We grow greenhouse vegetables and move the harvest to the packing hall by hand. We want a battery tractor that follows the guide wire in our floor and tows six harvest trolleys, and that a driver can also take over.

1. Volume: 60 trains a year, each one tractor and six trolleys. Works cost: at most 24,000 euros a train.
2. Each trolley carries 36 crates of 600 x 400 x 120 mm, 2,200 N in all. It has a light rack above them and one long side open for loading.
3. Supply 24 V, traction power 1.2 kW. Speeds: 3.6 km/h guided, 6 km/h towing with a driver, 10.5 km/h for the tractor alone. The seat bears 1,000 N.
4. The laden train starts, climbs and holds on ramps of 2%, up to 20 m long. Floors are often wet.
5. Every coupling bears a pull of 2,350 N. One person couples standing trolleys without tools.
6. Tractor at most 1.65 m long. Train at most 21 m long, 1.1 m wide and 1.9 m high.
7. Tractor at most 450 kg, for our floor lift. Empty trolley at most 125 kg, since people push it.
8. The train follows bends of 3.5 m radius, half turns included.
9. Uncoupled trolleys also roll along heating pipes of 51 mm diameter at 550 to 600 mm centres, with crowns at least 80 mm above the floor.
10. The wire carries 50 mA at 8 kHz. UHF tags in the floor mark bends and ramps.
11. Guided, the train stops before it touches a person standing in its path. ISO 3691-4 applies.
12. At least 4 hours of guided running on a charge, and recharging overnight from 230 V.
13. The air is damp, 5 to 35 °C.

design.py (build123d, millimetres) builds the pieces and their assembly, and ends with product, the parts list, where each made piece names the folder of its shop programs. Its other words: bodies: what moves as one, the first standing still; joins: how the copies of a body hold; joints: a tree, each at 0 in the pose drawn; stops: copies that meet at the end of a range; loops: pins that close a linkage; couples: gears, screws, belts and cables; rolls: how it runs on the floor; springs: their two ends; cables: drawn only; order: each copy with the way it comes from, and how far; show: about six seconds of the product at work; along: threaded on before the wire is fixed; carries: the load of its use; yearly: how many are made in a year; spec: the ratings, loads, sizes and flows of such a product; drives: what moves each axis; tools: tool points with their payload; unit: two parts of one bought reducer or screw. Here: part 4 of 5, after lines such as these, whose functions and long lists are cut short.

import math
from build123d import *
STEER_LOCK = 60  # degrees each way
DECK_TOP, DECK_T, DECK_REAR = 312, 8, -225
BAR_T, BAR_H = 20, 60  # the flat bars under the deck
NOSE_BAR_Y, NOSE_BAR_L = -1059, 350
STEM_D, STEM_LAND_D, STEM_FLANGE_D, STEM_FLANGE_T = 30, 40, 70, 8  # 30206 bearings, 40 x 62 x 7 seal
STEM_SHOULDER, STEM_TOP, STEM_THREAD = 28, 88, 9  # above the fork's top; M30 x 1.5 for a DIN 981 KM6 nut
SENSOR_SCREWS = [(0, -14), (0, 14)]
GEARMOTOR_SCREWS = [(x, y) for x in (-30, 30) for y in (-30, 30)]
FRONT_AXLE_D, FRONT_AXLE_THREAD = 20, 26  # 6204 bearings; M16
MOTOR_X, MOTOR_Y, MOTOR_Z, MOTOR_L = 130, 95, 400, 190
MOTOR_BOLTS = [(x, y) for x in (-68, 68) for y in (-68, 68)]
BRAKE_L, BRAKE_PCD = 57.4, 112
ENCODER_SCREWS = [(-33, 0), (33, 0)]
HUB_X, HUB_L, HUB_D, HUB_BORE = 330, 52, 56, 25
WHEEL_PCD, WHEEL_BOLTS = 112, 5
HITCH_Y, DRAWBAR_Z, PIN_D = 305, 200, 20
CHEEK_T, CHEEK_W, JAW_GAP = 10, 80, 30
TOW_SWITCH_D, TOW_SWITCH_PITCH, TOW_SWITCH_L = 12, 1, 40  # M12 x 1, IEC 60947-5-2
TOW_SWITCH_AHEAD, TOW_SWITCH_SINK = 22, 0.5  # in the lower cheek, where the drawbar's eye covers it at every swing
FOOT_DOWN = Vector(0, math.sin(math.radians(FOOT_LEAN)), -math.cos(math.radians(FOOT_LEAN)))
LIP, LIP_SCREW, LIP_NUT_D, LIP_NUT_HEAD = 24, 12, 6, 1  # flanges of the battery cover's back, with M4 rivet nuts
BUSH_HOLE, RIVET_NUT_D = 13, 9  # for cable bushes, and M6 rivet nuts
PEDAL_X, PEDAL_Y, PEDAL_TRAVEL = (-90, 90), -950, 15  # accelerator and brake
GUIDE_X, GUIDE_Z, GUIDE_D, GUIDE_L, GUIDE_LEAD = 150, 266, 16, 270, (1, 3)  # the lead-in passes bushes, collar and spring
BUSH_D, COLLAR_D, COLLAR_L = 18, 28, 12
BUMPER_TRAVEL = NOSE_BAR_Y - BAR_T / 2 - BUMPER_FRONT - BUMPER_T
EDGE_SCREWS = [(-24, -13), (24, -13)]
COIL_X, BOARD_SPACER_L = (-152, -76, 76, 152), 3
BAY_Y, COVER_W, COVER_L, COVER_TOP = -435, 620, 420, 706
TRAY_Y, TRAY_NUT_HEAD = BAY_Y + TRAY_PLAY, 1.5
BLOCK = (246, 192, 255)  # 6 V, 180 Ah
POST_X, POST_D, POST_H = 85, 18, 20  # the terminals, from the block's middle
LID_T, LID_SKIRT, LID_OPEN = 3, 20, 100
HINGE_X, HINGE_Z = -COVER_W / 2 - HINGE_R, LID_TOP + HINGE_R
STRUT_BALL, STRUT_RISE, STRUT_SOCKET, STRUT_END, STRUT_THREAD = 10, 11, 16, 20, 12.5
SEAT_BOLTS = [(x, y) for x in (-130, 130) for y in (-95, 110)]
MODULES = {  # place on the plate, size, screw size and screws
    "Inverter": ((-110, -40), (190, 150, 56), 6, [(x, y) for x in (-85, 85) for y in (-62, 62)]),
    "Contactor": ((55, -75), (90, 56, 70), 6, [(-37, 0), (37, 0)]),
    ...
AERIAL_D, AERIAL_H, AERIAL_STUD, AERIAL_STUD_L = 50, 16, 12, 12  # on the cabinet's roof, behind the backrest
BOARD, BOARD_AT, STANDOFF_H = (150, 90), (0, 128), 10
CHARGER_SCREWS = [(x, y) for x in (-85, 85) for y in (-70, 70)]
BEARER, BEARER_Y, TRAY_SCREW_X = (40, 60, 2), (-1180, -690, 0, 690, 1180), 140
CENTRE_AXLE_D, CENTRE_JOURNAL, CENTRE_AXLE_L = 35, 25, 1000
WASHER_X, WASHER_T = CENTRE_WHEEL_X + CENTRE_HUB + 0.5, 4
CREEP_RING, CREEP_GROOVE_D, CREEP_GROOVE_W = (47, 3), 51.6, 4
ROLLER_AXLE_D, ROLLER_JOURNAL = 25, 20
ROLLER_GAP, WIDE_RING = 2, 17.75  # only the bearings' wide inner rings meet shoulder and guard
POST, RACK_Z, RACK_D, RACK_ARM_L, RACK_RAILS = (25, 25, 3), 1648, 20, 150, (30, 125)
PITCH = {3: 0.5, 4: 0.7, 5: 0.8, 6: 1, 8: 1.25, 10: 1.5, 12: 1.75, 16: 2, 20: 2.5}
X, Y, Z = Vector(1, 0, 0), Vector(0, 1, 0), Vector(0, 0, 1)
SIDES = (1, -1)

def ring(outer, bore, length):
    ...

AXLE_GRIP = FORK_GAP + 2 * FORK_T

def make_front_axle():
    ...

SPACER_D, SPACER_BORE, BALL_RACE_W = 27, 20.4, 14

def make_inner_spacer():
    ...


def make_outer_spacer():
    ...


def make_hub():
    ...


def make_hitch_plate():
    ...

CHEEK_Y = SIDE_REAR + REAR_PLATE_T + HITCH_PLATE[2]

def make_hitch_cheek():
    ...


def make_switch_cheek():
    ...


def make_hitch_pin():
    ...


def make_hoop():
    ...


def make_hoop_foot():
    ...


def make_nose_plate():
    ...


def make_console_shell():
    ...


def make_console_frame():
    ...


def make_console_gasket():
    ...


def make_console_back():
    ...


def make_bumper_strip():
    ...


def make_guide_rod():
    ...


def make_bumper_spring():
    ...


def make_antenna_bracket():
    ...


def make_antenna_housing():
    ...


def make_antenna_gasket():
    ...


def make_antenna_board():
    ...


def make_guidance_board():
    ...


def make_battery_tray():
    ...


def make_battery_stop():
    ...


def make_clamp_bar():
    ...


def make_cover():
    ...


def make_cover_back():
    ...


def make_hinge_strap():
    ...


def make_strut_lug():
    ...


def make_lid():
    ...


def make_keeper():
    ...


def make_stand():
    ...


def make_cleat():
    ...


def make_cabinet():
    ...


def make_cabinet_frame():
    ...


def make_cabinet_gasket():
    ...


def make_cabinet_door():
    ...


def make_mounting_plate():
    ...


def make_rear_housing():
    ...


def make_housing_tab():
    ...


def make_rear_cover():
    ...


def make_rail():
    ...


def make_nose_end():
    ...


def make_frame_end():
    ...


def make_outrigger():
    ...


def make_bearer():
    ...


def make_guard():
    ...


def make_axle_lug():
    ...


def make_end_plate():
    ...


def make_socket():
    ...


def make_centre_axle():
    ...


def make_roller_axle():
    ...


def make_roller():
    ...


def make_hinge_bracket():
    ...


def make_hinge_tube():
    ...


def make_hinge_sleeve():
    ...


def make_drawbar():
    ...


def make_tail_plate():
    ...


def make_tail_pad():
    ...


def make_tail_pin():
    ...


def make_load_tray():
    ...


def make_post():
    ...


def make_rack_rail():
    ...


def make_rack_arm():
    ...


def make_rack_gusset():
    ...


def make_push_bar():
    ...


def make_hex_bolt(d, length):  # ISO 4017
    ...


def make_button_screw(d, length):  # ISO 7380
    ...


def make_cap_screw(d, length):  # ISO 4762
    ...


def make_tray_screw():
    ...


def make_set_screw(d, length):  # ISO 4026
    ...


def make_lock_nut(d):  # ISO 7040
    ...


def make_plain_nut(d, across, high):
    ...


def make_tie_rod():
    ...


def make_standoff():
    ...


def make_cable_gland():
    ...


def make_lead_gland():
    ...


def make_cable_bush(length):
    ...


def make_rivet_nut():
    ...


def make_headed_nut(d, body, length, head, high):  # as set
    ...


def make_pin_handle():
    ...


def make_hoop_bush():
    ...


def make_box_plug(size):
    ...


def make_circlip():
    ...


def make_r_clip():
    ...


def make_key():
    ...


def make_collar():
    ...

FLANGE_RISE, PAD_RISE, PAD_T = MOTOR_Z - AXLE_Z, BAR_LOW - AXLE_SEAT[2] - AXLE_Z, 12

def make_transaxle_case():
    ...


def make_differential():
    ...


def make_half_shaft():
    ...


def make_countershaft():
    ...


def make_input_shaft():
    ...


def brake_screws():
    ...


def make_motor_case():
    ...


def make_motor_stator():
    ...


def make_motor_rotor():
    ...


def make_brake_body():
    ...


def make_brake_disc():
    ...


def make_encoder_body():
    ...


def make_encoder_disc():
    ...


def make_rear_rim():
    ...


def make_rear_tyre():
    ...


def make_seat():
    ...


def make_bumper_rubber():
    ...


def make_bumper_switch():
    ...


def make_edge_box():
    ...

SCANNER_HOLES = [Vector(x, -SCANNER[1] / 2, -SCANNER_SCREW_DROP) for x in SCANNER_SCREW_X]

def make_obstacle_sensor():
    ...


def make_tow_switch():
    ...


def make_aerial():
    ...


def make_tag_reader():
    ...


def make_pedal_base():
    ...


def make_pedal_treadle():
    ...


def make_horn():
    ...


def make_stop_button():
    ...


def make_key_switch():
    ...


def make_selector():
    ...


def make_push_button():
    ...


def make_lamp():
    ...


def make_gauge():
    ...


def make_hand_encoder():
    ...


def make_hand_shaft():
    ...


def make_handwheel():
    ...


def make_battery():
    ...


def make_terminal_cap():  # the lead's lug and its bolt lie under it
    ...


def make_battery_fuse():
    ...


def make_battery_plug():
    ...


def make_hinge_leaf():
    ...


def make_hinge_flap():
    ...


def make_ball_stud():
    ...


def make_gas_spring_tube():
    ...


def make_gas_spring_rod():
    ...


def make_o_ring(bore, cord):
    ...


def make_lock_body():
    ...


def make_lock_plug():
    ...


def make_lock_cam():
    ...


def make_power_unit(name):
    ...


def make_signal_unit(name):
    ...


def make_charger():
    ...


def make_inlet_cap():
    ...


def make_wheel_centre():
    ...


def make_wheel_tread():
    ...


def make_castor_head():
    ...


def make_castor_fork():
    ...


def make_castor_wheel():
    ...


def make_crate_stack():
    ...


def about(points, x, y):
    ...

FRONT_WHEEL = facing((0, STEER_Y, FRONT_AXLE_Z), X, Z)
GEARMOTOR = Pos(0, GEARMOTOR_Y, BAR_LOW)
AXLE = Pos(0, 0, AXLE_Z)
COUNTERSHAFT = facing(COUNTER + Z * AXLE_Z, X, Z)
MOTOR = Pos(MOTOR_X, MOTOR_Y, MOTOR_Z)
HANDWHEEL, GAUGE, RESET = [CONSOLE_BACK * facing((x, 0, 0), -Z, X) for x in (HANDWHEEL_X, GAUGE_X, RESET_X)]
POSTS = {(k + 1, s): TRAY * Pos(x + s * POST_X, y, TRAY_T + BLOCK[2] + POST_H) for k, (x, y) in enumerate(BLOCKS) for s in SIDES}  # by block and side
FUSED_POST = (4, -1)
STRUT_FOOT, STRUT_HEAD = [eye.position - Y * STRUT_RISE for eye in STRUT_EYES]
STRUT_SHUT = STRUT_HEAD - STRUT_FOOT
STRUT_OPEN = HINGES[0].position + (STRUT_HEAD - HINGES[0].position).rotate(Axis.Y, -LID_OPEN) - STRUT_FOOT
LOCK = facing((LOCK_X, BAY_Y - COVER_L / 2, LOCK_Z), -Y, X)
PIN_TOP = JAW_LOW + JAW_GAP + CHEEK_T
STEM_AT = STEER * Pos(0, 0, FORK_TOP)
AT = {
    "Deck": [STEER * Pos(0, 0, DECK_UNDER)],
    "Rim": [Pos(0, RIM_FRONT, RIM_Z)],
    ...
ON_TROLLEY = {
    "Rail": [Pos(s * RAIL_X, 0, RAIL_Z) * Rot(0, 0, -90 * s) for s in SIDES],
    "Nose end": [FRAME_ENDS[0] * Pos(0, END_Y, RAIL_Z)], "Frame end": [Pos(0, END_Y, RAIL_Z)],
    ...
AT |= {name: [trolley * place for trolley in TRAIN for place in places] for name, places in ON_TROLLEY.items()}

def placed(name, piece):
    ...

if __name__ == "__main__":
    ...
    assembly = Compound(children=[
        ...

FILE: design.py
        *placed("Wheel bearing inner", ring(28.6, FRONT_AXLE_D, BALL_RACE_W)),  # Wheel bearing inner
        *placed("Inner spacer", make_inner_spacer()),  # Inner spacer
        *placed("Outer spacer", make_outer_spacer()),  # Outer spacer
        *placed("Front axle", make_front_axle()),  # Front axle
        *placed("Axle washer", ring(30, 17, 3)),  # Axle washer
        *placed("Axle nut", make_lock_nut(16)),  # Axle nut
        *placed("Transaxle case", make_transaxle_case()),  # Transaxle case
        *placed("Differential", make_differential()),  # Differential
        *placed("Half shaft", make_half_shaft()),  # Half shaft
        *placed("Countershaft", make_countershaft()),  # Countershaft
        *placed("Input shaft", make_input_shaft()),  # Input shaft
        *placed("Differential bearing", ring(75, 45.1, 16)),  # Differential bearing
        *placed("Half shaft bearing", ring(55, 30.1, 13)),  # Half shaft bearing
        *placed("Half shaft seal", ring(55, 30, 7)),  # Half shaft seal
        *placed("Countershaft bearing", ring(47, 20.1, 14)),  # Countershaft bearing
        *placed("Input bearing", ring(47, 25.1, 12)),  # Input bearing
        *placed("Axle bolt", make_hex_bolt(10, 25)),  # Axle bolt
        *placed("Motor case", make_motor_case()),  # Motor case
        *placed("Motor stator", make_motor_stator()),  # Motor stator
        *placed("Motor rotor", make_motor_rotor()),  # Motor rotor
        *placed("Motor bearing", ring(47, 20.1, 14)),  # Motor bearing
        *placed("Motor bolt", make_hex_bolt(8, 25)),  # Motor bolt
        *placed("Brake body", make_brake_body()),  # Brake body
        *placed("Brake disc", make_brake_disc()),  # Brake disc
        *placed("Brake screw", make_cap_screw(6, 70)),  # Brake screw
        *placed("Encoder body", make_encoder_body()),  # Encoder body
        *placed("Encoder disc", make_encoder_disc()),  # Encoder disc
        *placed("Encoder screw", make_cap_screw(4, 12)),  # Encoder screw
        *placed("Key", make_key()),  # Key
        *placed("Hub", make_hub()),  # Hub
        *placed("Hub washer", ring(37, 21, 3)),  # Hub washer
        *placed("Hub nut", make_lock_nut(20)),  # Hub nut
        *placed("Rear rim", make_rear_rim()),  # Rear rim
        *placed("Rear tyre", make_rear_tyre()),  # Rear tyre
        *placed("Wheel bolt", make_hex_bolt(12, 20)),  # Wheel bolt
        *placed("Hitch plate", make_hitch_plate()),  # Hitch plate
        *placed("Hitch cheek", make_hitch_cheek()),  # Hitch cheek
        *placed("Switch cheek", make_switch_cheek()),  # Switch cheek
        *placed("Tow switch", make_tow_switch()),  # Tow switch
        *placed("Tow switch nut", make_plain_nut(TOW_SWITCH_D, 15, 2.5)),  # Tow switch nut
        *placed("Hitch bolt", make_hex_bolt(12, 25)),  # Hitch bolt
        *placed("Hitch pin", make_hitch_pin()),  # Hitch pin
        *placed("Pin handle", make_pin_handle()),  # Pin handle
        *placed("Pin clip", make_r_clip()),  # Pin clip
        *placed("Hoop", make_hoop()),  # Hoop
        *placed("Nose plate", make_nose_plate()),  # Nose plate
        *placed("Hoop foot", make_hoop_foot()),  # Hoop foot
        *placed("Hoop bush", make_hoop_bush()),  # Hoop bush
        *placed("Foot bolt", make_hex_bolt(8, 20)),  # Foot bolt
        *placed("Horn", make_horn()),  # Horn
        *placed("Horn screw", make_button_screw(6, 12)),  # Horn screw
        *placed("Console shell", make_console_shell()),  # Console shell
        *placed("Console frame", make_console_frame()),  # Console frame
        *placed("Console gasket", make_console_gasket()),  # Console gasket
        *placed("Console back", make_console_back()),  # Console back
        *placed("Rivet nut", make_rivet_nut()),  # Rivet nut
        *placed("Tray nut", make_headed_nut(6, RIVET_NUT_D, 11, 13, TRAY_NUT_HEAD)),  # Tray nut
        *placed("Lip nut", make_headed_nut(4, LIP_NUT_D, 8.5, 9, LIP_NUT_HEAD)),  # Lip nut
        *placed("Cable bush", make_cable_bush(3)),  # Cable bush
        *placed("Long bush", make_cable_bush(DECK_T)),  # Long bush
        *placed("Console screw", make_button_screw(6, 14)),  # Console screw
        *placed("Console back screw", make_button_screw(4, 10)),  # Console back screw
        *placed("Stop button", make_stop_button()),  # Stop button
        *placed("Key switch", make_key_switch()),  # Key switch
        *placed("Selector", make_selector()),  # Selector
        *placed("Horn button", make_push_button()),  # Horn button
        *placed("Reset button", make_push_button()),  # Reset button
        *placed("Lamp", make_lamp()),  # Lamp
        *placed("Gauge", make_gauge()),  # Gauge
        *placed("Hand encoder", make_hand_encoder()),  # Hand encoder
        *placed("Hand shaft", make_hand_shaft()),  # Hand shaft
        *placed("Handwheel", make_handwheel()),  # Handwheel
        *placed("Handwheel set screw", make_set_screw(5, 8)),  # Handwheel set screw
        *placed("Panel nut", make_plain_nut(22, 26, 2.5)),  # Panel nut
        *placed("Pedal base", make_pedal_base()),  # Pedal base
        *placed("Pedal treadle", make_pedal_treadle()),  # Pedal treadle
        *placed("Pedal screw", make_button_screw(6, 14)),  # Pedal screw
        *placed("Bumper strip", make_bumper_strip()),  # Bumper strip
        *placed("Bumper rubber", make_bumper_rubber()),  # Bumper rubber
        *placed("Guide rod", make_guide_rod()),  # Guide rod
        *placed("Guide bush", ring(BUSH_D, GUIDE_D + 0.08, BAR_T)),  # Guide bush
        *placed("Collar", make_collar()),  # Collar
        *placed("Bumper spring", make_bumper_spring()),  # Bumper spring
        *placed("Collar screw", make_set_screw(6, 6)),  # Collar screw
        *placed("Bumper screw", make_button_screw(8, 16)),  # Bumper screw
        *placed("Edge box", make_edge_box()),  # Edge box
        *placed("Edge screw", make_button_screw(5, 12)),  # Edge screw
        *placed("Bumper switch", make_bumper_switch()),  # Bumper switch
        *placed("Switch screw", make_cap_screw(4, 20)),  # Switch screw
        *placed("Antenna bracket", make_antenna_bracket()),  # Antenna bracket
        *placed("Antenna gasket", make_antenna_gasket()),  # Antenna gasket
        *placed("Antenna gland", make_lead_gland()),  # Antenna gland
        *placed("Antenna gland nut", make_plain_nut(12, 17, 5)),  # Antenna gland nut
        *placed("Antenna housing", make_antenna_housing()),  # Antenna housing
        *placed("Antenna board", make_antenna_board()),  # Antenna board
        *placed("Board spacer", ring(6, 3.2, BOARD_SPACER_L)),  # Board spacer
        *placed("Antenna board screw", make_cap_screw(3, 10)),  # Antenna board screw
        *placed("Obstacle sensor", make_obstacle_sensor()),  # Obstacle sensor
        *placed("Obstacle sensor screw", make_button_screw(4, 10)),  # Obstacle sensor screw
        *placed("Antenna screw", make_button_screw(4, 12)),  # Antenna screw
        *placed("Hanger screw", make_button_screw(6, 10)),  # Hanger screw
        *placed("Tag reader", make_tag_reader()),  # Tag reader
        *placed("Reader screw", make_cap_screw(4, 30)),  # Reader screw
        *placed("Battery tray", make_battery_tray()),  # Battery tray
        *placed("Cover", make_cover()),  # Cover
        *placed("Cover back", make_cover_back()),  # Cover back
        *placed("Battery stop", make_battery_stop()),  # Battery stop
        *placed("Stop bolt", make_hex_bolt(8, 20)),  # Stop bolt
        *placed("Battery", make_battery()),  # Battery
        *placed("Battery fuse", make_battery_fuse()),  # Battery fuse
        *placed("Terminal cap", make_terminal_cap()),  # Terminal cap
        *placed("Tie rod", make_tie_rod()),  # Tie rod
        *placed("Clamp bar", make_clamp_bar()),  # Clamp bar
        *placed("Tie nut", make_lock_nut(8)),  # Tie nut
        *placed("Cover screw", make_button_screw(6, 16)),  # Cover screw
        *placed("Cover back screw", make_button_screw(4, 12)),  # Cover back screw
        *placed("Battery plug", make_battery_plug()),  # Battery plug
        *placed("Plug screw", make_cap_screw(4, 16)),  # Plug screw
        *placed("Plug nut", make_lock_nut(4)),  # Plug nut
        *placed("Lid", make_lid()),  # Lid
        *placed("Keeper", make_keeper()),  # Keeper
        *placed("Seat", make_seat()),  # Seat
        *placed("Seat bolt", make_hex_bolt(8, 16)),  # Seat bolt
        *placed("Hinge leaf", make_hinge_leaf()),  # Hinge leaf
        *placed("Hinge flap", make_hinge_flap()),  # Hinge flap
        *placed("Leaf screw", make_button_screw(5, 12)),  # Leaf screw
        *placed("Flap screw", make_button_screw(5, 16)),  # Flap screw
        *placed("Hinge strap", make_hinge_strap()),  # Hinge strap
        *placed("Flap nut", make_lock_nut(5)),  # Flap nut
        *placed("Strut lug", make_strut_lug()),  # Strut lug
        *placed("Ball stud", make_ball_stud()),  # Ball stud
        *placed("Ball stud nut", make_lock_nut(6)),  # Ball stud nut
        *placed("Gas spring rod", make_gas_spring_rod()),  # Gas spring rod
        *placed("Gas spring tube", make_gas_spring_tube()),  # Gas spring tube
        *placed("Lock body", make_lock_body()),  # Lock body
        *placed("Lock plug", make_lock_plug()),  # Lock plug
        *placed("Lock cam", make_lock_cam()),  # Lock cam
        *placed("Lock nut", make_plain_nut(19, 22, 2.5)),  # Lock nut
        *placed("Cam screw", make_button_screw(4, 8)),  # Cam screw
        *placed("Stand", make_stand()),  # Stand
        *placed("Stand bolt", make_hex_bolt(8, 20)),  # Stand bolt
        *placed("Cabinet", make_cabinet()),  # Cabinet
        *placed("Cabinet frame", make_cabinet_frame()),  # Cabinet frame
        *placed("Cabinet gasket", make_cabinet_gasket()),  # Cabinet gasket
        *placed("Cabinet door", make_cabinet_door()),  # Cabinet door
        *placed("Cleat", make_cleat()),  # Cleat
        *placed("Cabinet bolt", make_hex_bolt(8, 25)),  # Cabinet bolt
        *placed("Cabinet nut", make_lock_nut(8)),  # Cabinet nut
        *placed("Door screw", make_button_screw(4, 10)),  # Door screw
        *placed("Mounting plate", make_mounting_plate()),  # Mounting plate
        *placed("Plate screw", make_button_screw(6, 10)),  # Plate screw
        *placed("Inverter", make_power_unit("Inverter")),  # Inverter
        *placed("Contactor", make_power_unit("Contactor")),  # Contactor
        *placed("Main fuse", make_power_unit("Main fuse")),  # Main fuse
        *placed("Steering amplifier", make_signal_unit("Steering amplifier")),  # Steering amplifier
        *placed("Safety relay", make_signal_unit("Safety relay")),  # Safety relay
        *placed("Converter", make_signal_unit("Converter")),  # Converter
        *placed("Radio", make_signal_unit("Radio")),  # Radio
        *placed("Aerial", make_aerial()),  # Aerial
        *placed("Aerial nut", make_plain_nut(AERIAL_STUD, 15, 2.5)),  # Aerial nut
        *placed("Power unit screw", make_cap_screw(6, 12)),  # Power unit screw
        *placed("Signal unit screw", make_cap_screw(4, 12)),  # Signal unit screw
        *placed("Guidance board", make_guidance_board()),  # Guidance board
        *placed("Standoff", make_standoff()),  # Standoff
        *placed("Board screw", make_cap_screw(3, 6)),  # Board screw
        *placed("Cable gland", make_cable_gland()),  # Cable gland
        *placed("Gland nut", make_plain_nut(32, 41, 7)),  # Gland nut
        *placed("Rear housing", make_rear_housing()),  # Rear housing
        *placed("Housing tab", make_housing_tab()),  # Housing tab
        *placed("Rear cover", make_rear_cover()),  # Rear cover
        *placed("Housing bolt", make_hex_bolt(8, 20)),  # Housing bolt
        *placed("Rear cover screw", make_button_screw(4, 10)),  # Rear cover screw
        *placed("Charger", make_charger()),  # Charger
        *placed("Charger screw", make_button_screw(5, 10)),  # Charger screw
        *placed("Inlet cap", make_inlet_cap()),  # Inlet cap
        *placed("Earth screw", make_button_screw(5, 12)),  # Earth screw
        *placed("Earth nut", make_lock_nut(5)),  # Earth nut
        *placed("Rail", make_rail()),  # Rail
        *placed("Nose end", make_nose_end()),  # Nose end
        *placed("Frame end", make_frame_end()),  # Frame end
        *placed("End plate", make_end_plate()),  # End plate
        *placed("Outrigger", make_outrigger()),  # Outrigger
        *placed("Guard", make_guard()),  # Guard
        *placed("Bearer", make_bearer()),  # Bearer
        *placed("Bearer plug", make_box_plug(BEARER)),  # Bearer plug
        *placed("Axle lug", make_axle_lug()),  # Axle lug
        *placed("Centre axle", make_centre_axle()),  # Centre axle
        *placed("Socket", make_socket()),  # Socket
        *placed("Weld nut", make_plain_nut(8, 14, 6.5)),  # Weld nut
        *placed("Hinge bracket", make_hinge_bracket()),  # Hinge bracket
        *placed("Tail pad", make_tail_pad()),  # Tail pad
        *placed("Tail plate", make_tail_plate()),  # Tail plate
        *placed("Tail pin", make_tail_pin()),  # Tail pin
        *placed("Tail clip", make_r_clip()),  # Tail clip
        *placed("Wheel centre", make_wheel_centre()),  # Wheel centre
        *placed("Wheel tread", make_wheel_tread()),  # Wheel tread
        *placed("Wheel washer", ring(44, CENTRE_JOURNAL, WASHER_T)),  # Wheel washer
        *placed("Circlip", make_circlip()),  # Circlip
        *placed("Castor head", make_castor_head()),  # Castor head
        *placed("Castor fork", make_castor_fork()),  # Castor fork
        *placed("Castor wheel", make_castor_wheel()),  # Castor wheel
        *placed("Roller axle", make_roller_axle()),  # Roller axle
        *placed("Roller", make_roller()),  # Roller
        *placed("Roller bearing outer", ring(47, 29, BALL_RACE_W)),  # Roller bearing outer
        *placed("Roller bearing inner", ring(28.6, ROLLER_JOURNAL, WIDE_RING)),  # Roller bearing inner
        *placed("Creep ring", make_o_ring(*CREEP_RING)),  # Creep ring
        *placed("Roller bolt", make_hex_bolt(10, 25)),  # Roller bolt
        *placed("Hinge tube", make_hinge_tube()),  # Hinge tube
        *placed("Hinge sleeve", make_hinge_sleeve()),  # Hinge sleeve
        *placed("Drawbar", make_drawbar()),  # Drawbar
        *placed("Hinge bolt", make_hex_bolt(12, 160)),  # Hinge bolt
        *placed("Hinge nut", make_lock_nut(12)),  # Hinge nut
        *placed("Load tray", make_load_tray()),  # Load tray
        *placed("Tray screw", make_tray_screw()),  # Tray screw
        *placed("Post", make_post()),  # Post
        *placed("Rack plug", make_box_plug(POST)),  # Rack plug
        *placed("Post screw", make_hex_bolt(8, 16)),  # Post screw
        *placed("Rack rail", make_rack_rail()),  # Rack rail
        *placed("Rack arm", make_rack_arm()),  # Rack arm
        *placed("Rack gusset", make_rack_gusset()),  # Rack gusset
        *placed("Push bar", make_push_bar()),  # Push bar
        *placed("Crate stack", make_crate_stack()),  # Crate stack
    ])


# ======== The product
def every(*names):
    return [f"{name}-{k + 1}" for name in names for k in range(len(AT[name]))]


def of(k, *names):
    """The copies on trolley k, counted from 0."""
    return [f"{name}-{k * len(ON_TROLLEY[name]) + i + 1}" for name in names for i in range(len(ON_TROLLEY[name]))]


def place_of(copy):
    name, _, k = copy.rpartition("-")
    return AT[name][int(k) - 1]


def point(copy, *local):
    return list((place_of(copy) * Pos(*local)).position)


def axis_of(copy):
    return place_of(copy).z_axis.direction


def put(copies, way, travel=60):
    return [{"put": [copies] if isinstance(copies, str) else copies, "from": list(way), "travel": travel}]


def each(copies, sign=1, travel=40):
    """Puts copies in along their own axes; those that come from one side share a step."""
    ways = {}
    for copy in copies:
        ways.setdefault(tuple(round(v, 6) for v in axis_of(copy) * sign), []).append(copy)
    return [step for way, group in ways.items() for step in put(group, way, travel)]


def group(name, first, steps, way, travel):
    return [{"group": name, "steps": [{"put": [first] if isinstance(first, str) else first}, *steps]}, *put("@" + name, way, travel)]


def hinge(name, carrier, at, axis, **more):
    return {"name": name, "type": "hinge", "on": carrier, "moves": name, "at": list(at), "axis": list(axis), **more}


def tapped(d, points, z0, z1, pitch=None, male=False):
    return [{"male": male, "d": d, "pitch": pitch or PITCH[d], "from": [x, y, z0], "to": [x, y, z1]} for x, y in points]


def made(material, finish, *names):
    return {name: {"folder": name.lower().replace(" ", "_"), "material": material, "finish": finish} for name in names}


def bought(what, material, finish, grams, **more):
    return {"bought": what, "material": material, "finish": finish, "grams": grams, **more}


S235, S355, DC01, C45 = "mild steel S235", "structural steel S355", "steel DC01", "steel C45"
WHITE, BLACK, BLUE, YELLOW, ZINC = "#ebe8dc paint", "#232126 paint", "#2c3470 paint", "#d2a417 paint", "zinc steel"
MIDDLE = [(0, 0)]
PANEL_THREAD = tapped(22, MIDDLE, 0, -14, 1, True)
TRANSAXLE = "transaxle gearbox 24:1, bevel and helical reducer with differential, 500 N m"
TRACTION_MOTOR = "AC traction motor 1.2 kW for a 24 V inverter, 6.1 N m rated, 22 N m peak"
GEARMOTOR_NAME = "worm gear motor 24 V 120 W, 50:1, 60 rpm, 12 N m rated, 25 N m peak"
BRAKE_NAME = "spring-applied motor brake with hand release screws and encoder mounting, springs set to 5 N m, 24 V 30 W, bore 20"
TAPER_NAME = "taper roller bearing 30206, 30 x 62 x 17.25"
CASTOR_NAME = "swivel castor with a threaded stem M12 x 25, rubber wheel 125 x 32, 100 kg"
WHEEL_BEARING_NAME = "sealed ball bearing 6204-2RS, 20 x 47 x 14"
ROLLER_BEARING_NAME = "sealed ball bearing 88504, 20 x 47 x 14, inner ring 17.75 wide"
CENTRE_WHEEL_NAME = "solid wheel 250 x 60, bore 25, roller bearing, rubber, 295 kg"
REAR_WHEEL_NAME = "solid rubber wheel 4.00-8 on a steel rim, 5 x 112, 650 kg"
FRONT_WHEEL_NAME = "solid rubber wheel 200 x 70 on an aluminium centre, seats 47, 400 kg"
HINGE_NAME = "plain stop hinge 70 wide, leaves 5 thick, pin 8, opens to 100 degrees"
GAS_SPRING_NAME = "gas spring 8/18, stroke 150, length 385, 300 N, ball sockets"
LOCK_NAME = "cam lock 19 x 20 with plate 62 x 34, cam 36"
PEDAL_NAME = "floor pedal with return spring, two separate Hall tracks 0.5 to 4.5 V"
ENCODER_NAME = "hollow-shaft safety encoder, 64 pulses, two separate two-channel outputs, 12 to 24 V"
HAND_NAME = "endless steering encoder with friction damper, two separate Hall tracks 0.5 to 4.5 V a turn, 22 mm bush, shaft 10, 2 x 5 V"

# Screws without a lock nut go in with medium thread locker, as do the tie rods and the castors' stems.
STANDARD = {
    "Sensor screw": "ISO7380 M4x10", "Cap screw": "ISO7380 M5x12", "Sprocket screw": "ISO7380 M6x12", "Sprocket set screw": "ISO4026 M5x8",
    "Gearmotor screw": "ISO7380 M6x16", "Bracket bolt": "ISO4017 M8x20", "Axle washer": "ISO7089 M16", "Axle nut": "ISO7040 M16",
    "Axle bolt": "ISO4017 M10x25", "Motor bolt": "ISO4017 M8x25", "Brake screw": "ISO4762 M6x70", "Encoder screw": "ISO4762 M4x12",
    "Hub washer": "ISO7089 M20", "Hub nut": "ISO7040 M20", "Wheel bolt": "ISO4017 M12x20", "Hitch bolt": "ISO4017 M12x25",
    "Foot bolt": "ISO4017 M8x20", "Horn screw": "ISO7380 M6x12", "Console screw": "ISO7380 M6x14", "Console back screw": "ISO7380 M4x10",
    "Handwheel set screw": "ISO4026 M5x8", "Pedal screw": "ISO7380 M6x14", "Collar screw": "ISO4026 M6x6", "Bumper screw": "ISO7380 M8x16",
    "Switch screw": "ISO4762 M4x20", "Edge screw": "ISO7380 M5x12", "Antenna board screw": "ISO4762 M3x10", "Antenna screw": "ISO7380 M4x12", "Hanger screw": "ISO7380 M6x10",
    "Reader screw": "ISO4762 M4x30", "Obstacle sensor screw": "ISO7380 M4x10", "Stop bolt": "ISO4017 M8x20", "Tie rod": "ROD M8x280", "Tie nut": "ISO7040 M8",
    "Cover screw": "ISO7380 M6x16", "Cover back screw": "ISO7380 M4x12", "Plug screw": "ISO4762 M4x16", "Plug nut": "ISO10511 M4", "Seat bolt": "ISO4017 M8x16",
    "Leaf screw": "ISO7380 M5x12", "Flap screw": "ISO7380 M5x16", "Flap nut": "ISO7040 M5", "Ball stud nut": "ISO7040 M6", "Creep ring": "ORING 47x3",
    "Cam screw": "ISO7380 M4x8", "Stand bolt": "ISO4017 M8x20",
    "Cabinet bolt": "ISO4017 M8x25", "Cabinet nut": "ISO7040 M8", "Door screw": "ISO7380 M4x10", "Plate screw": "ISO7380 M6x10", "Power unit screw": "ISO4762 M6x12",
    "Signal unit screw": "ISO4762 M4x12", "Board screw": "ISO4762 M3x6", "Housing bolt": "ISO4017 M8x20", "Rear cover screw": "ISO7380 M4x10",
    "Charger screw": "ISO7380 M5x10", "Earth screw": "ISO7380 M5x12", "Earth nut": "ISO7040 M5",
    "Wheel washer": "ISO7089 M24", "Roller bolt": "ISO4017 M10x25", "Hinge bolt": "ISO4017 M12x160", "Hinge nut": "ISO7040 M12", "Tray screw": "TAPPING 4.8x13", "Post screw": "ISO4017 M8x16",
}
BLACKENED = ("Wheel bolt", "Hub nut", "Hub washer", "Cover screw", "Cover back screw", "Stand bolt", "Leaf screw", "Flap screw", "Edge screw")

PIECES = {
    **made(S235, WHITE, "Deck", "Rim", "Side bar", "Cross bar", "Head bar", "Nose bar", "Stop stud", "Side stud", "Axle seat", "Rear plate", "Hoop", "Nose plate", "Bumper strip", "Battery tray"),
    **made(S355, WHITE, "Head tube", "Hoop foot"),
    **made(S235, ZINC, "Fork crown", "Fork leg", "Inner spacer", "Outer spacer", "Steering bracket", "Head cap", "Battery stop", "Clamp bar", "Cleat", "Hinge tube", "Hinge sleeve", "Rack rail", "Rack gusset"),
    **made(S355, ZINC, "Stem", "Drawbar", "Post", "Rack arm", "Push bar"),
    **made(C45, ZINC, "Front axle", "Hitch pin", "Roller axle"),
    **made(C45, "blackened steel", "Hub"),
    **made(S235, BLACK, "Hitch plate", "Hitch cheek", "Switch cheek", "Stand", "Hinge strap", "Strut lug"),
    **made(DC01, BLACK, "Cover", "Cover back", "Lid", "Keeper", "Chain guard"),
    **made(DC01, BLUE, "Console shell", "Console back", "Cabinet", "Cabinet door", "Rear housing", "Rear cover"),
    **made(S235, BLUE, "Console frame", "Cabinet frame", "Housing tab"),
    **made("foam", "black rubber", "Console gasket", "Cabinet gasket", "Antenna gasket"),
    **made("aluminium 6061-T6", "aluminium", "Magnet holder"),
    **made("aluminium 5052-H32", "aluminium", "Antenna bracket", "Mounting plate"),
    **made("stainless steel 304", "stainless steel", "Guide rod"),
    **made("spring steel", "steel", "Bumper spring"),
    **made("acetal (POM)", "black plastic", "Antenna housing"),
    **made("FR4", "green", "Antenna board", "Guidance board"),
    **made("rubber", "#77755f rubber", "Mat"),
    **made("rubber NBR", "black rubber", "Cap gasket"),
    **made(S235, YELLOW, "Rail", "Nose end", "Frame end", "End plate", "Outrigger", "Guard", "Bearer", "Axle lug", "Socket", "Hinge bracket", "Tail pad"),
    **made(S355, YELLOW, "Centre axle", "Tail plate", "Tail pin"),
    **made("galvanised steel DX51D", ZINC, "Load tray"),
    **made("PA6", "#2a2724 plastic", "Roller"),
    **{name: {"bought": what, **({"finish": "blackened steel"} if name in BLACKENED else {})} for name, what in STANDARD.items()},
    "Taper cup": bought(TAPER_NAME, "bearing steel 100Cr6", "ground steel", 76),
    "Taper cone": bought(TAPER_NAME, "bearing steel 100Cr6", "ground steel", 154),
    "Head seal": bought("shaft seal 40 x 62 x 7", "rubber NBR", "black rubber", 22),
    "Tab washer": bought("tab washer DIN 5406 MB6, 30 x 49 x 1.25", "steel", ZINC, 8),
    "Stem nut": bought("slotted bearing nut DIN 981 KM6, M30 x 1.5", "steel", ZINC, 45, threads=tapped(STEM_D, MIDDLE, 0, 7, 1.5)),
    "Magnet": bought("NdFeB disc magnet 6 x 3, magnetised across its diameter", "steel", "nickel", 0.6),
    "Angle sensor": bought("absolute magnetic angle sensor 40 x 6, 5 V, two separate outputs 0.5 to 4.5 V", "PBT-GF30", "black plastic", 18, threads=tapped(4, SENSOR_SCREWS, 0, -6)),
    "Large sprocket": bought("plate sprocket 06B-1, 45 teeth, bore 40, four holes", C45, "steel", 520),
    "Small sprocket": bought("hub sprocket for 06B-1 chain, 15 teeth, bored 15 with keyway and one set screw", C45, "steel", 168, threads=[{"male": False, "d": 5, "pitch": 0.8, "from": [17, 0, -13], "to": [7.5, 0, -13]}]),
    "Chain": bought("roller chain 06B-1, simplex, 68 pitches", "steel", "grey steel", 265),
    "Gearmotor case": bought(GEARMOTOR_NAME, "aluminium A380", "dark grey paint", 2300, threads=tapped(6, GEARMOTOR_SCREWS, 0, 14)),
    "Gearmotor shaft": bought(GEARMOTOR_NAME, C45, "steel", 380),
    "Front rim": bought(FRONT_WHEEL_NAME, "aluminium A380", "#3a3a3e paint", 1100),
    "Front tyre": bought(FRONT_WHEEL_NAME, "rubber NR", "black rubber", 1050),
    "Wheel bearing outer": bought(WHEEL_BEARING_NAME, "bearing steel 100Cr6", "ground steel", 70),
    "Wheel bearing inner": bought(WHEEL_BEARING_NAME, "bearing steel 100Cr6", "ground steel", 36),
    "Transaxle case": bought(TRANSAXLE, "aluminium A380", BLACK, 6800, threads=tapped(8, about(MOTOR_BOLTS, MOTOR_X, MOTOR_Y), FLANGE_RISE, FLANGE_RISE - 14)),
    "Differential": bought(TRANSAXLE, "case-hardening steel 16MnCr5", "steel", 5200),
    "Half shaft": bought(TRANSAXLE, "alloy steel 42CrMo4", "steel", 2100, threads=tapped(20, MIDDLE, HUB_X + HUB_L - 2, HUB_X + HUB_L + 30, male=True)),
    "Countershaft": bought(TRANSAXLE, "case-hardening steel 16MnCr5", "steel", 1800),
    "Input shaft": bought(TRANSAXLE, "case-hardening steel 16MnCr5", "steel", 300),
    **{name: bought(TRANSAXLE, "bearing steel 100Cr6", "ground steel", grams) for name, grams in (("Differential bearing", 245), ("Half shaft bearing", 115), ("Countershaft bearing", 105), ("Input bearing", 80))},
    "Half shaft seal": bought(TRANSAXLE, "rubber NBR", "black rubber", 18),
    "Motor case": bought(TRACTION_MOTOR, "aluminium A380", "#3a3a3e paint", 3000, threads=tapped(6, brake_screws(), MOTOR_L, MOTOR_L - 16)),
    "Motor stator": bought(TRACTION_MOTOR, "electrical steel M400-50A", "copper", 6200),
    "Motor rotor": bought(TRACTION_MOTOR, "electrical steel M400-50A", "steel", 4100),
    "Motor bearing": bought(TRACTION_MOTOR, "bearing steel 100Cr6", "ground steel", 105),
    "Brake body": bought(BRAKE_NAME, S235, "blackened steel", 3200, threads=tapped(4, ENCODER_SCREWS, BRAKE_L, BRAKE_L - 10)),
    "Brake disc": bought(BRAKE_NAME, "steel", "dark grey", 255),
    "Encoder body": bought(ENCODER_NAME, "PA6-GF30", "black plastic", 70),
    "Encoder disc": bought(ENCODER_NAME, "aluminium 6061-T6", "aluminium", 20),
    "Key": bought("parallel key DIN 6885 A 8 x 7 x 40", C45, "steel", 17),
    "Rear rim": bought(REAR_WHEEL_NAME, S235, BLACK, 3600),
    "Rear tyre": bought(REAR_WHEEL_NAME, "rubber NR", "black rubber", 10000),
    **{name: bought("R-clip 4 mm", "spring steel", ZINC, 16, flexible=True) for name in ("Pin clip", "Tail clip")},
    "Pin handle": bought("centre-grooved pin ISO 8742 10 x 100", "steel", ZINC, 61),
    "Horn": bought("disc horn 12 V 2 A, 70 mm", "steel", BLACK, 180, threads=tapped(6, MIDDLE, 0, 12)),
    "Stop button": bought("emergency stop 22 mm, head 40, twist release, 2 NC, 24 V, IP65", "PA6", "red plastic", 60, threads=PANEL_THREAD),
    "Key switch": bought("key switch 22 mm, two positions, 24 V, IP65", "zinc", "black plastic", 60, threads=PANEL_THREAD),
    "Selector": bought("selector switch 22 mm, three positions, two contacts each way, 24 V, IP65", "PA6", "black plastic", 40, threads=PANEL_THREAD),
    "Horn button": bought("push button 22 mm, 1 NO, 24 V, IP65", "PA6", "black plastic", 35, threads=PANEL_THREAD),

    "Reset button": bought("blue push button 22 mm, 1 NO, 24 V, IP65", "PA6", "blue plastic", 35, threads=PANEL_THREAD),
    "Lamp": bought("LED warning lamp 12 V 3 W, blue, 72 mm, M22 stud", "PC", "#1f2590 plastic", 80, threads=PANEL_THREAD),
    "Gauge": bought("battery gauge display 24 V, 22 mm mount", "PC", "black plastic", 30, threads=PANEL_THREAD),
    "Hand encoder": bought(HAND_NAME, "aluminium 6061-T6", "aluminium", 70, threads=PANEL_THREAD),
    "Hand shaft": bought(HAND_NAME, "stainless steel 303", "stainless steel", 30),
    "Handwheel": bought("handwheel 140 with grip, bore 10", "PA6-GF30", "black plastic", 190, threads=[{"male": False, "d": 5, "pitch": 0.8, "from": [14, 0, 16], "to": [5, 0, 16]}]),
    "Panel nut": bought("hex lock nut M22x1, 26 across flats, 2.5 high", "brass C360", "nickel", 4, threads=tapped(22, MIDDLE, 0, 2.5, 1)),
    "Pedal base": bought(PEDAL_NAME, "aluminium A380", "#77756a paint", 420),
    "Pedal treadle": bought(PEDAL_NAME, "PA6-GF30", "#6b6a60 plastic", 130),
    "Bumper rubber": bought("pressure-sensitive safety edge ISO 13856-2, rubber profile 52 x 22 with a contact strip, 8k2, made to length", "rubber EPDM", "black rubber", 2100),
    "Edge box": bought("sealed junction box for a safety edge, 80 x 42 x 16, two M5 inserts", "PBT-GF30", "grey plastic", 50, threads=tapped(5, EDGE_SCREWS, 0, -10)),
    "Guide bush": bought("wrapped plain bush 16 x 18 x 20, PTFE lined", "phosphor bronze", "bronze", 8),
    "Collar": bought("shaft collar DIN 705 A 16 x 28 x 12", "steel", ZINC, 37, threads=[{"male": False, "d": 6, "pitch": 1, "from": [0, 14, 6], "to": [0, 8, 6]}]),
    "Bumper switch": bought("inductive safety switch 36 x 26 x 12, 24 V, closed while it senses", "PBT-GF30", "yellow plastic", 30),
    "Obstacle sensor": bought("safety laser scanner 60 x 60 x 86, 24 V 4 W, 270 degrees, switched fields to 4 m, two safe outputs, IP67", "aluminium A380", "black plastic", 250,
                              threads=[{"male": False, "d": 4, "pitch": PITCH[4], "from": list(p), "to": list(p + Y * 10)} for p in SCANNER_HOLES]),
    "Tow switch": bought("flush inductive switch M12 x 1, 24 V, senses to 4 mm, NO and NC outputs, with an angled plug", "brass C360", "nickel", 25,
                         threads=tapped(TOW_SWITCH_D, MIDDLE, 0, TOW_SWITCH_L - 12, TOW_SWITCH_PITCH, True)),
    **{name: bought("hex lock nut M12x1, 15 across flats, 2.5 high", "brass C360", "nickel", 1.9, threads=tapped(12, MIDDLE, 0, 2.5, 1)) for name in ("Tow switch nut", "Aerial nut")},
    "Tag reader": bought("UHF floor tag reader 12 V 3 W, reads to 500 mm, 90 x 70 x 24", "PBT-GF30", "black plastic", 220),
    "Battery": bought("gel lead-acid traction battery 6 V 180 Ah, 246 x 192 x 275, M8 terminals", "PP", "grey plastic", 30000,
                      threads=tapped(8, [(s * POST_X, 0) for s in SIDES], BLOCK[2] + POST_H, BLOCK[2] + POST_H - 14)),
    "Battery fuse": bought("terminal fuse 200 A 58 V, breaks 5 kA, in an insulating holder with an M8 stud", "PBT-GF30 V0", "red plastic", 110, threads=tapped(8, MIDDLE, 0, -12, male=True)),
    "Terminal cap": bought("insulating cap for an 18 mm battery terminal, cable 10", "rubber EPDM", "black rubber", 8),
    "Battery plug": bought("battery plug pair 175 A, two poles", "PC", "red plastic", 260),
    "Seat": bought("moulded bucket seat with presence switch, four M8 inserts", "PP", "#4b4f82 plastic", 2900, threads=tapped(8, SEAT_BOLTS, 0, 16)),
    "Hinge leaf": bought(HINGE_NAME, "stainless steel 304", BLACK, 210),
    "Hinge flap": bought(HINGE_NAME, "stainless steel 304", BLACK, 165),
    "Gas spring tube": bought(GAS_SPRING_NAME, S235, "black paint", 126),
    "Gas spring rod": bought(GAS_SPRING_NAME, "steel C35", "chrome", 88),
    "Ball stud": bought(GAS_SPRING_NAME, "steel", ZINC, 9.2, threads=tapped(6, MIDDLE, 0, -STRUT_THREAD, male=True)),
    "Lock body": bought(LOCK_NAME, "zinc", "chrome", 65, threads=tapped(19, MIDDLE, 0, -20, 1, True)),
    "Lock plug": bought(LOCK_NAME, "zinc", "chrome", 20, threads=tapped(4, MIDDLE, -25.5, -16)),
    "Lock cam": bought("lock cam 36, square 6", "steel", ZINC, 14),
    "Lock nut": bought("hex lock nut M19x1, 22 across flats, 2.5 high", "brass C360", "nickel", 3, threads=tapped(19, MIDDLE, 0, 2.5, 1)),
    "Inverter": bought("three-phase traction inverter 24 V 200 A peak, regenerative, with brake pedal input, slip control, brake and contactor outputs, CAN", "aluminium A380", "black plastic", 1700),
    "Contactor": bought("main contactor 24 V 150 A", "PBT-GF30 V0", "black plastic", 480),
    "Main fuse": bought("fuse block with a 160 A main, a 30 A charger, a 20 A steering and a 10 A control fuse", "PBT-GF30 V0", "white plastic", 220),
    "Steering amplifier": bought("servo amplifier for a brushed motor 24 V 15 A, with safe torque off, CAN", "aluminium 6063-T6", "aluminium", 260),
    "Safety relay": bought("configurable two-channel safety relay 24 V 6 A, with speed monitor, analogue inputs, manual reset and delayed outputs", "PA6 V0", "yellow plastic", 200),
    "Converter": bought("DC-DC converter 24 V to 12 V 60 W, with remote on", "aluminium 6063-T6", "aluminium", 280),
    "Radio": bought("radio modem 868 MHz, 12 V 2 W, CAN, SMA aerial socket", "ABS", "grey plastic", 150),
    "Aerial": bought("puck aerial 868 MHz, 50 x 16, IP67, sealed M12 x 1 stud, coaxial lead with SMA plug", "ASA", "black plastic", 55, threads=tapped(AERIAL_STUD, MIDDLE, 0, -AERIAL_STUD_L, 1, True)),
    "Charger": bought("sealed battery charger IP66, 230 V in, 24 V 20 A out, with mains fuse, drive interlock contact and earthed three-pin inlet", "aluminium 6063-T6", "aluminium", 2600, threads=tapped(5, CHARGER_SCREWS, 0, 12)),
    "Inlet cap": bought("sealing cap for a 44 mm mains inlet", "rubber EPDM", "black rubber", 12),
    "Antenna gland": bought("nylon gland M12 x 1.5 with sealing ring, tight on a 5 mm cable", "PA6", "black plastic", 4, threads=tapped(12, MIDDLE, 0, -8, 1.5, True)),
    "Antenna gland nut": bought("gland lock nut M12x1.5, 17 across flats, 5 high", "PA6", "black plastic", 1, threads=tapped(12, MIDDLE, 0, 5, 1.5)),
    "Standoff": bought("brass board pillar M3, 10 high, with a stud", "brass C360", "brass", 2, threads=tapped(3, MIDDLE, 0, -6, male=True) + tapped(3, MIDDLE, STANDOFF_H, STANDOFF_H - 7)),
    "Cable gland": bought("cable gland M32 x 1.5 with a split insert for several cables, nylon", "PA6", "black plastic", 32, threads=tapped(32, MIDDLE, 0, -9, 1.5, True)),
    "Gland nut": bought("gland lock nut M32x1.5, 41 across flats, 7 high", "PA6", "black plastic", 5, threads=tapped(32, MIDDLE, 0, 7, 1.5)),
    "Long bush": bought("ribbed cable bush for a 13 mm hole, bore 10, 8 long", "TPE", "black rubber", 0.6),
    "Loom sleeve": bought("ribbed cable sleeve for a 28 mm hole, bore 24, 20 long", "TPE", "black rubber", 4),
    "Lead sleeve": bought("ribbed cable sleeve for a 6 mm hole, bore 3, 6 long", "TPE", "black rubber", 0.2),
    "Hoop bush": bought("ribbed end bush for tube 42 x 2.5, bore 33", "LDPE", "white plastic", 4),
    "Board spacer": bought("aluminium round spacer M3 x 3, plain, outside 6", "aluminium 6061-T6", "aluminium", 0.2),
    "Lip nut": bought("knurled rivet nut M4, body 6, flat head 9 x 1, drawn as set", "steel", ZINC, 1.4, threads=tapped(4, MIDDLE, LIP_NUT_HEAD, -8.5)),
    "Cable bush": bought("ribbed cable bush for a 13 mm hole, bore 10, 3 long", "TPE", "black rubber", 0.4),
    "Rivet nut": bought("knurled rivet nut M6, body 9, flush head, drawn as set", "steel", ZINC, 3, threads=tapped(6, MIDDLE, 0, 11)),
    "Tray nut": bought("knurled rivet nut M6, body 9, flat head 13 x 1.5, drawn as set", "steel", ZINC, 4, threads=tapped(6, MIDDLE, TRAY_NUT_HEAD, -11)),
    "Rim plug": bought("ribbed end plug for tube 30 x 2", "LDPE", "white plastic", 4),
    "Rack plug": bought("ribbed end plug for box section 25 x 25 x 3", "LDPE", "black plastic", 3),
    "Bearer plug": bought("ribbed end plug for box section 60 x 40 x 2", "LDPE", "#d2a417 plastic", 9),
    "Weld nut": bought("hexagon weld nut DIN 929 M8, 14 across flats, 6.5 high", "steel", YELLOW, 6, threads=tapped(8, MIDDLE, 0, 6.5)),
    "Wheel centre": bought(CENTRE_WHEEL_NAME, "PA6", "#8c7f6a plastic", 744),
    "Wheel tread": bought(CENTRE_WHEEL_NAME, "rubber", "black rubber", 1331),
    "Circlip": bought("shaft circlip DIN 471 25 x 1.2, groove 23.9 x 1.3", "spring steel", "blackened steel", 2, flexible=True),
    "Roller bearing outer": bought(ROLLER_BEARING_NAME, "bearing steel 100Cr6", "ground steel", 70),
    "Roller bearing inner": bought(ROLLER_BEARING_NAME, "bearing steel 100Cr6", "ground steel", 46),
    "Castor head": bought(CASTOR_NAME, "steel", ZINC, 82, threads=tapped(12, MIDDLE, 0, 25, male=True)),
    "Castor fork": bought(CASTOR_NAME, "steel", ZINC, 171),
    "Castor wheel": bought(CASTOR_NAME, "rubber", "black rubber", 360),
    "Crate stack": bought("stack of nine harvest crates 600 x 400 x 120", "HDPE", "#2f5078 plastic", 11000, prop=True),
}
PIECES["Stem"]["threads"] = tapped(STEM_D, MIDDLE, STEM_TOP, STEM_TOP - STEM_THREAD - 1, 1.5, True)
PIECES["Switch cheek"]["threads"] = tapped(TOW_SWITCH_D, [(0, HITCH_Y - TOW_SWITCH_AHEAD - CHEEK_Y)], 0, CHEEK_T, TOW_SWITCH_PITCH)
PIECES["Front axle"]["threads"] = tapped(16, MIDDLE, AXLE_GRIP + FRONT_AXLE_THREAD, AXLE_GRIP + 2, male=True)


def rear_wheel(k):
    return [f"{name}-{k}" for name in ("Half shaft", "Key", "Hub", "Hub washer", "Hub nut", "Rear rim", "Rear tyre")] + every("Wheel bolt")[WHEEL_BOLTS * (k - 1):WHEEL_BOLTS * k]


BODIES = {
    "chassis": ["Deck-1"],
    "steering": every("Fork crown", "Fork leg", "Stem", "Taper cone", "Tab washer", "Stem nut", "Magnet holder", "Magnet", "Large sprocket", "Sprocket screw", "Wheel bearing inner", "Inner spacer", "Outer spacer", "Front axle", "Axle washer", "Axle nut"),
    "front wheel": every("Front rim", "Front tyre", "Wheel bearing outer"),
    "steering motor": every("Gearmotor shaft", "Small sprocket", "Sprocket set screw"),
    "left wheel": rear_wheel(1), "right wheel": rear_wheel(2),
    "rear drive": every("Differential"), "countershaft": every("Countershaft"),
    "traction motor": every("Input shaft", "Motor rotor", "Brake disc", "Encoder disc"),
    "bumper": every("Bumper strip", "Bumper rubber", "Guide rod", "Collar", "Collar screw", "Bumper screw", "Edge box", "Edge screw"),
    "lid": every("Lid", "Keeper", "Seat", "Seat bolt", "Hinge flap", "Flap screw", "Flap nut") + ["Cable bush-3", "Strut lug-2", "Ball stud-2", "Ball stud nut-2"],
    "strut rod": every("Gas spring rod"), "strut tube": every("Gas spring tube"),
    "lock": every("Lock plug", "Lock cam", "Cam screw"),
    "pedal": ["Pedal treadle-1"], "brake pedal": ["Pedal treadle-2"],
    "hitch pin": every("Hitch pin", "Pin handle", "Pin clip"),
    "handwheel": every("Hand shaft", "Handwheel", "Handwheel set screw"),
}
JOINTS = [
    hinge("steering", "chassis", STEM_AT.position, Z, range=[-STEER_LOCK, STEER_LOCK]),
    hinge("steering motor", "chassis", GEARMOTOR.position, Z),
    hinge("front wheel", "steering", FRONT_WHEEL.position, X),
    hinge("left wheel", "chassis", point("Rear tyre-1", 0, 0, 0), X),
    hinge("right wheel", "chassis", point("Rear tyre-2", 0, 0, 0), X),
    hinge("rear drive", "chassis", AXLE.position, X),
    hinge("countershaft", "chassis", COUNTERSHAFT.position, X),
    hinge("traction motor", "chassis", MOTOR.position, Z),
    {"name": "bumper", "type": "slide", "on": "chassis", "moves": "bumper", "at": [0, NOSE_BAR_Y, GUIDE_Z], "axis": [0, 1, 0], "range": [0, BUMPER_TRAVEL]},
    hinge("lock", "chassis", LOCK.position, Y, range=[0, 90], holds_by=["Lock plug-1", "Lock body-1"]),
    hinge("lid", "chassis", (HINGE_X, BAY_Y, HINGE_Z), -Y, range=[0, LID_OPEN], after={"lock": 90}, holds_by=["Gas spring tube-1", "Gas spring rod-1"]),
    hinge("strut rod", "chassis", STRUT_FOOT, -Y, range=[0, STRUT_SHUT.get_angle(STRUT_OPEN)]),
    {"name": "strut tube", "type": "slide", "on": "strut rod", "moves": "strut tube", "at": list(STRUT_FOOT + STRUT_SHUT / 2), "axis": list(STRUT_SHUT.normalized()),
     "range": [0, STRUT_OPEN.length - STRUT_SHUT.length]},
    *[hinge(name, "chassis", point(treadle, 0, 0, 0), X, range=[0, PEDAL_TRAVEL], holds_by=[treadle, base])
      for name, treadle, base in zip(("pedal", "brake pedal"), every("Pedal treadle"), every("Pedal base"))],
    hinge("hitch pin", "chassis", (0, HITCH_Y, PIN_TOP), Z),  # with its clip drawn it also lifts out
    hinge("handwheel", "chassis", HANDWHEEL.position, axis_of("Handwheel-1"), holds_by=["Hand shaft-1", "Hand encoder-1"]),
]
JOINS = [
    # MIG fillet welds
    *[[copy, "Deck-1", "weld"] for copy in every("Rim", "Side bar", "Cross bar", "Head bar", "Nose bar", "Head tube")],
    *[[bar, side, "weld"] for bar in every("Cross bar", "Head bar", "Rear plate") for side in every("Side bar")],
    ["Head tube-1", "Head bar-1", "weld"], ["Head tube-1", "Cross bar-1", "weld"],
    *[[stud, "Head bar-1", "weld"] for stud in every("Stop stud")],
    *[[stud, f"Side bar-{k // 2 + 1}", "weld"] for k, stud in enumerate(every("Side stud"))],
    *[[strap, "Cover-1", "weld"] for strap in every("Hinge strap")], ["Strut lug-1", "Hinge strap-1", "weld"], ["Strut lug-2", "Lid-1", "weld"],
    *[[seat, side, "weld"] for seat, side in zip(every("Axle seat"), every("Side bar"))],
    *[[copy, "Fork crown-1", "weld"] for copy in every("Stem", "Fork leg")], ["Keeper-1", "Lid-1", "weld"],
    *[[copy, "Hoop-1", "weld"] for copy in every("Hoop foot", "Nose plate")],
    *[[cheek, "Hitch plate-1", "weld"] for cheek in every("Hitch cheek", "Switch cheek")],
    *[[copy, "Head tube-1", "press"] for copy in every("Taper cup", "Head seal", "Lead sleeve")],
    ["Console frame-1", "Console shell-1", "weld"], ["Cabinet frame-1", "Cabinet-1", "weld"], *[[tab, "Rear housing-1", "weld"] for tab in every("Housing tab")],
    ["Magnet holder-1", "Stem-1", "glue"], ["Magnet-1", "Magnet holder-1", "glue"],
    ["Console gasket-1", "Console back-1", "glue"], ["Cabinet gasket-1", "Cabinet door-1", "glue"], ["Antenna gasket-1", "Antenna bracket-1", "glue"],
    *[[battery, "Battery tray-1", "rests"] for battery in every("Battery")],  # in their nest, under the clamp bar
    ["Pin handle-1", "Hitch pin-1", "press"], ["Inlet cap-1", "Charger-1", "press"],
    *[[cap, f"Battery-{k}", "press"] for cap, (k, _) in zip(every("Terminal cap"), [key for key in POSTS if key != FUSED_POST])],
    *[[bush, wall, "press"] for bush, wall in zip(every("Cable bush"), ["Nose plate-1", "Antenna bracket-1", "Lid-1"])],
    *[[bush, wall, "press"] for bush, wall in zip(every("Long bush"), ["Console shell-1"] * 2 + ["Deck-1"] * 3)],
    *[[sleeve, every("Cross bar", "Head bar")[k // 2], "press"] for k, sleeve in enumerate(every("Loom sleeve"))],
    *[[bush, "Hoop-1", "press"] for bush in every("Hoop bush")], *[[plug, "Rim-1", "press"] for plug in every("Rim plug")],
    *[[nut, wall, "crimp"] for name, wall in (("Rivet nut", "Hoop-1"), ("Tray nut", "Battery tray-1"), ("Lip nut", "Cover back-1")) for nut in every(name)],
    *[[race, "Front rim-1", "press"] for race in every("Wheel bearing outer")],
    *[[bush, bar, "press"] for bush, bar in zip(every("Guide bush"), ["Nose bar-1"] * 2 + ["Head bar-1"] * 2)],
    ["Bumper rubber-1", "Bumper strip-1", "glue"], ["Mat-1", "Deck-1", "glue"], ["Pin clip-1", "Hitch pin-1", "snap"],
]
ROLLING = [["left wheel", "Rear tyre-1"], ["right wheel", "Rear tyre-2"], ["front wheel", "Front tyre-1"]]
HITCH_SWING, TRAIN_SWING = 60, 80  # until the first frame meets the rear plate, or two frames meet
# The drawbar's hinge is listed as coupled: from the level floor until the crates come near what is ahead.
# It also dips over a crest, and uncoupled the drawbar tips up past upright and stays there
TRAIN_TILT = 18
BACKWARD = axis_of("Console shell-1")
COUPLING_LIFT = 20  # degrees; the drawbar is swung down over the tail pin from here

ORDER = [
    {"put": ["Deck-1"]},
    *put("Head tube-1", -Z, 100), *put("Rim-1", -Y, 900), *put(every("Side bar"), -Z), *put(every("Cross bar", "Head bar", "Nose bar"), -Z, 80),
    *put(every("Stop stud", "Axle seat"), -Z), *each(every("Side stud")), *put("Rear plate-1", Y), *each(every("Rim plug") + every("Long bush")[2:]), *put(every("Loom sleeve"), Y, 30),
    *put("Taper cup-1", -Z), *put("Taper cup-2", Z), *each(every("Lead sleeve"), -1, 15), *put(every("Guide bush"), Y, 30),
    *put("Taper cone-1", -Z), *put("Head seal-1", -Z),
    *group("fork", "Fork crown-1", [*put(every("Fork leg"), -Z), *put("Stem-1", Z), *put("Large sprocket-1", Z, 100), *each(every("Sprocket screw"))], -Z, 120),
    *put("Taper cone-2", Z), *put("Tab washer-1", Z), *put("Stem nut-1", Z), *put("Magnet holder-1", Z), *put("Magnet-1", Z),
    *group("cap", "Head cap-1", [*put("Cap gasket-1", -Z), *put("Angle sensor-1", -Z), *each(every("Sensor screw"))], Z, 40), *each(every("Cap screw")),
    *group("front wheel", every("Front rim", "Front tyre"), [
        *put(["Wheel bearing outer-1", "Wheel bearing inner-1"], X), *put("Inner spacer-1", -X, 80), *put(["Wheel bearing outer-2", "Wheel bearing inner-2"], -X),
        *put("Outer spacer-1", X), *put("Outer spacer-2", -X)], -Z, 160),
    *put("Front axle-1", X, 150), *put("Axle washer-1", -X), *put("Axle nut-1", -X),
    *group("steering drive", every("Gearmotor case", "Gearmotor shaft"), [
        *put("Steering bracket-1", -Z), *each(every("Gearmotor screw")), *put("Small sprocket-1", -Z), *each(every("Sprocket set screw"))], -Z, 100),
    {"put": ["Chain-1"], "in_place": "wound"}, *put("Chain guard-1", Y, 330), *each(every("Bracket bolt")),
    *put(every("Transaxle case", "Differential", "Half shaft", "Countershaft", "Input shaft", "Differential bearing", "Half shaft bearing", "Half shaft seal", "Countershaft bearing", "Input bearing"), -Z, 300),
    *each(every("Axle bolt")),
    *put(every("Motor case", "Motor stator", "Motor rotor", "Motor bearing"), Z), *each(every("Motor bolt")),
    *put(every("Brake body", "Brake disc"), Z, 100), *each(every("Brake screw"), travel=80),
    *put(every("Encoder body", "Encoder disc"), Z), *each(every("Encoder screw")),
    *put(every("Key"), Z), *each(every("Hub"), travel=100), *each(every("Hub washer")), *each(every("Hub nut")),
    *group("jaw", "Hitch plate-1", [*put(every("Hitch cheek", "Switch cheek"), Y), *each(every("Tow switch")), *each(every("Tow switch nut"))], Y, 60), *each(every("Hitch bolt")),
    *put(every("Bumper switch"), -Z), *each(every("Switch screw")),
    *put(every("Bumper spring"), -Z), *put(every("Collar"), -Z), *put(every("Guide rod"), -Y, 300), *each(every("Collar screw")),
    *group("antenna", "Antenna housing-1", [
        *each(every("Board spacer")), *put("Antenna board-1", Z), *each(every("Antenna board screw")),
        *group("antenna lid", "Antenna bracket-1", [*put("Antenna gasket-1", -Z), *each(["Cable bush-2", "Antenna gland-1"]), *each(every("Antenna gland nut"))], Z, 60), *each(every("Antenna screw")),
        *each(every("Obstacle sensor")), *each(every("Obstacle sensor screw"))], -Z, 80),
    *each(every("Hanger screw")), *put("Tag reader-1", -Z), *each(every("Reader screw")),
    *put("Bumper strip-1", -Y, 750), *each(every("Bumper screw")), *put("Bumper rubber-1", -Y, 700), *put(every("Edge box"), -Z), *each(every("Edge screw")),
    *group("hoop", "Hoop-1", [
        *put(every("Hoop foot"), FOOT_DOWN), *put("Nose plate-1", -Y, 100), *each(["Cable bush-1", *every("Hoop bush")]), *each(every("Rivet nut"), -1), *each(every("Horn")), *each(every("Horn screw"))], Z, 60),
    *[{"put": [bolt], "path": [[0, 0, 25], [0, 300, 0], [0, 0, 1100]]} for bolt in every("Foot bolt")], *put("Mat-1", Z, 30),
    *[{"put": list(pedal), "path": [[0, 0, 20], [0, 450, 0], [0, 0, 1100]]} for pedal in zip(every("Pedal base"), every("Pedal treadle"))], *each(every("Pedal screw")),
    *group("console", "Console shell-1", [
        *put("Console frame-1", BACKWARD, 80), *each(every("Stop button", "Key switch", "Selector", "Horn button", "Lamp"), travel=50), *each(every("Panel nut")[:-3])], BACKWARD, 60),
    *each(every("Console screw")),
    *[{"put": [bush], "path": [list(BACKWARD * 20), [-s * 30, 0, 0], list(BACKWARD * 120)]} for bush, s in zip(every("Long bush"), SIDES)],
    *group("console back", "Console back-1", [
        *each(every("Console gasket")), *each(every("Gauge", "Reset button"), travel=50), *put(every("Hand encoder", "Hand shaft"), axis_of("Handwheel-1")), *each(every("Panel nut")[-3:]),
        *each(every("Handwheel")), *each(every("Handwheel set screw"), travel=15)], axis_of("Handwheel-1"), 60),
    {"put": every("Console back screw"), "path": [list(axis_of("Handwheel-1") * 100), [0, 200, 0], [0, 0, 600]]},
    *put("Battery tray-1", Z), *each(every("Tray nut")), *put(every("Battery stop"), Z, 120), *each(every("Stop bolt")), *[step for battery in every("Battery") for step in put(battery, Z, 120)],
    *each(every("Tie rod")), *put("Clamp bar-1", Z), *each(every("Tie nut")), *each(every("Terminal cap", "Battery fuse")),
    *group("cover", "Cover-1", [
        *each(every("Hinge strap")), *put("Strut lug-1", X),
        *group("cover back", "Cover back-1", [
            *each(every("Lip nut")), *each(["Cable gland-6", "Battery plug-1"]), *each(["Gland nut-6", *every("Plug screw")]), *each(every("Plug nut"))], Y, 60), *each(every("Cover back screw")),
        *put(every("Lock body", "Lock plug"), -Y), *each(every("Lock nut")),
        *group("lid", "Lid-1", [*put(["Keeper-1", "Strut lug-2"], -Z), *put("Cable bush-3", -Z), *put("Seat-1", Z), *each(every("Seat bolt"))], Z, 130),
        *put(["Hinge leaf-1", "Hinge flap-1"], -X), *put(["Hinge leaf-2", "Hinge flap-2"], -X), *each(every("Leaf screw", "Flap screw")), *each(every("Flap nut")),
        {"put": every("Gas spring tube", "Gas spring rod", "Ball stud"), "path": [[0, -16, 0], [0, 0, -400]]}, *each(every("Ball stud nut")),  # it goes in extended, with the lid open
        {"put": ["Lock cam-1"], "path": [[0, 4, 0], [0, 0, 20], [-80, 0, 0], [0, 0, -330]]}, *each(every("Cam screw"))], Z, 330),
    *each(every("Cover screw")),
    *put("Stand-1", Z), *each(every("Stand bolt")),
    *put(["Rear rim-1", "Rear tyre-1"], X, 120), *put(["Rear rim-2", "Rear tyre-2"], -X, 120), *each(every("Wheel bolt")),
    *group("cabinet", "Cabinet-1", [*put("Cabinet frame-1", Y), *each(every("Cable gland")[:5] + every("Aerial")), *each(every("Gland nut")[:5] + every("Aerial nut"))], Z, 60),
    *[{"put": [cleat], "path": [[0, 0, 30], [-s * 30, 0, 0], [0, 130, 0]]} for cleat, s in zip(every("Cleat"), SIDES)], *each(every("Cabinet bolt")), *each(every("Cabinet nut")),
    *group("electrics", "Mounting plate-1", [*each(every(*MODULES, "Standoff")), *each(every("Power unit screw", "Signal unit screw", "Guidance board")), *each(every("Board screw"))], Y, 130),
    *each(every("Plate screw")), *group("door", "Cabinet door-1", each(every("Cabinet gasket")), Y, 60), *each(every("Door screw")),
    *group("rear housing", "Rear housing-1", [
        *put(every("Housing tab"), Y), *each(["Cable gland-7", "Earth screw-1"]), *each(["Gland nut-7", "Earth nut-1"]), *put("Charger-1", Y, 130), *each(every("Charger screw"))], Y, 60),
    *put(every("Cleat")[2:], Y, 130), *each(every("Housing bolt")), *put("Rear cover-1", Y), *each(every("Rear cover screw", "Inlet cap")),
]
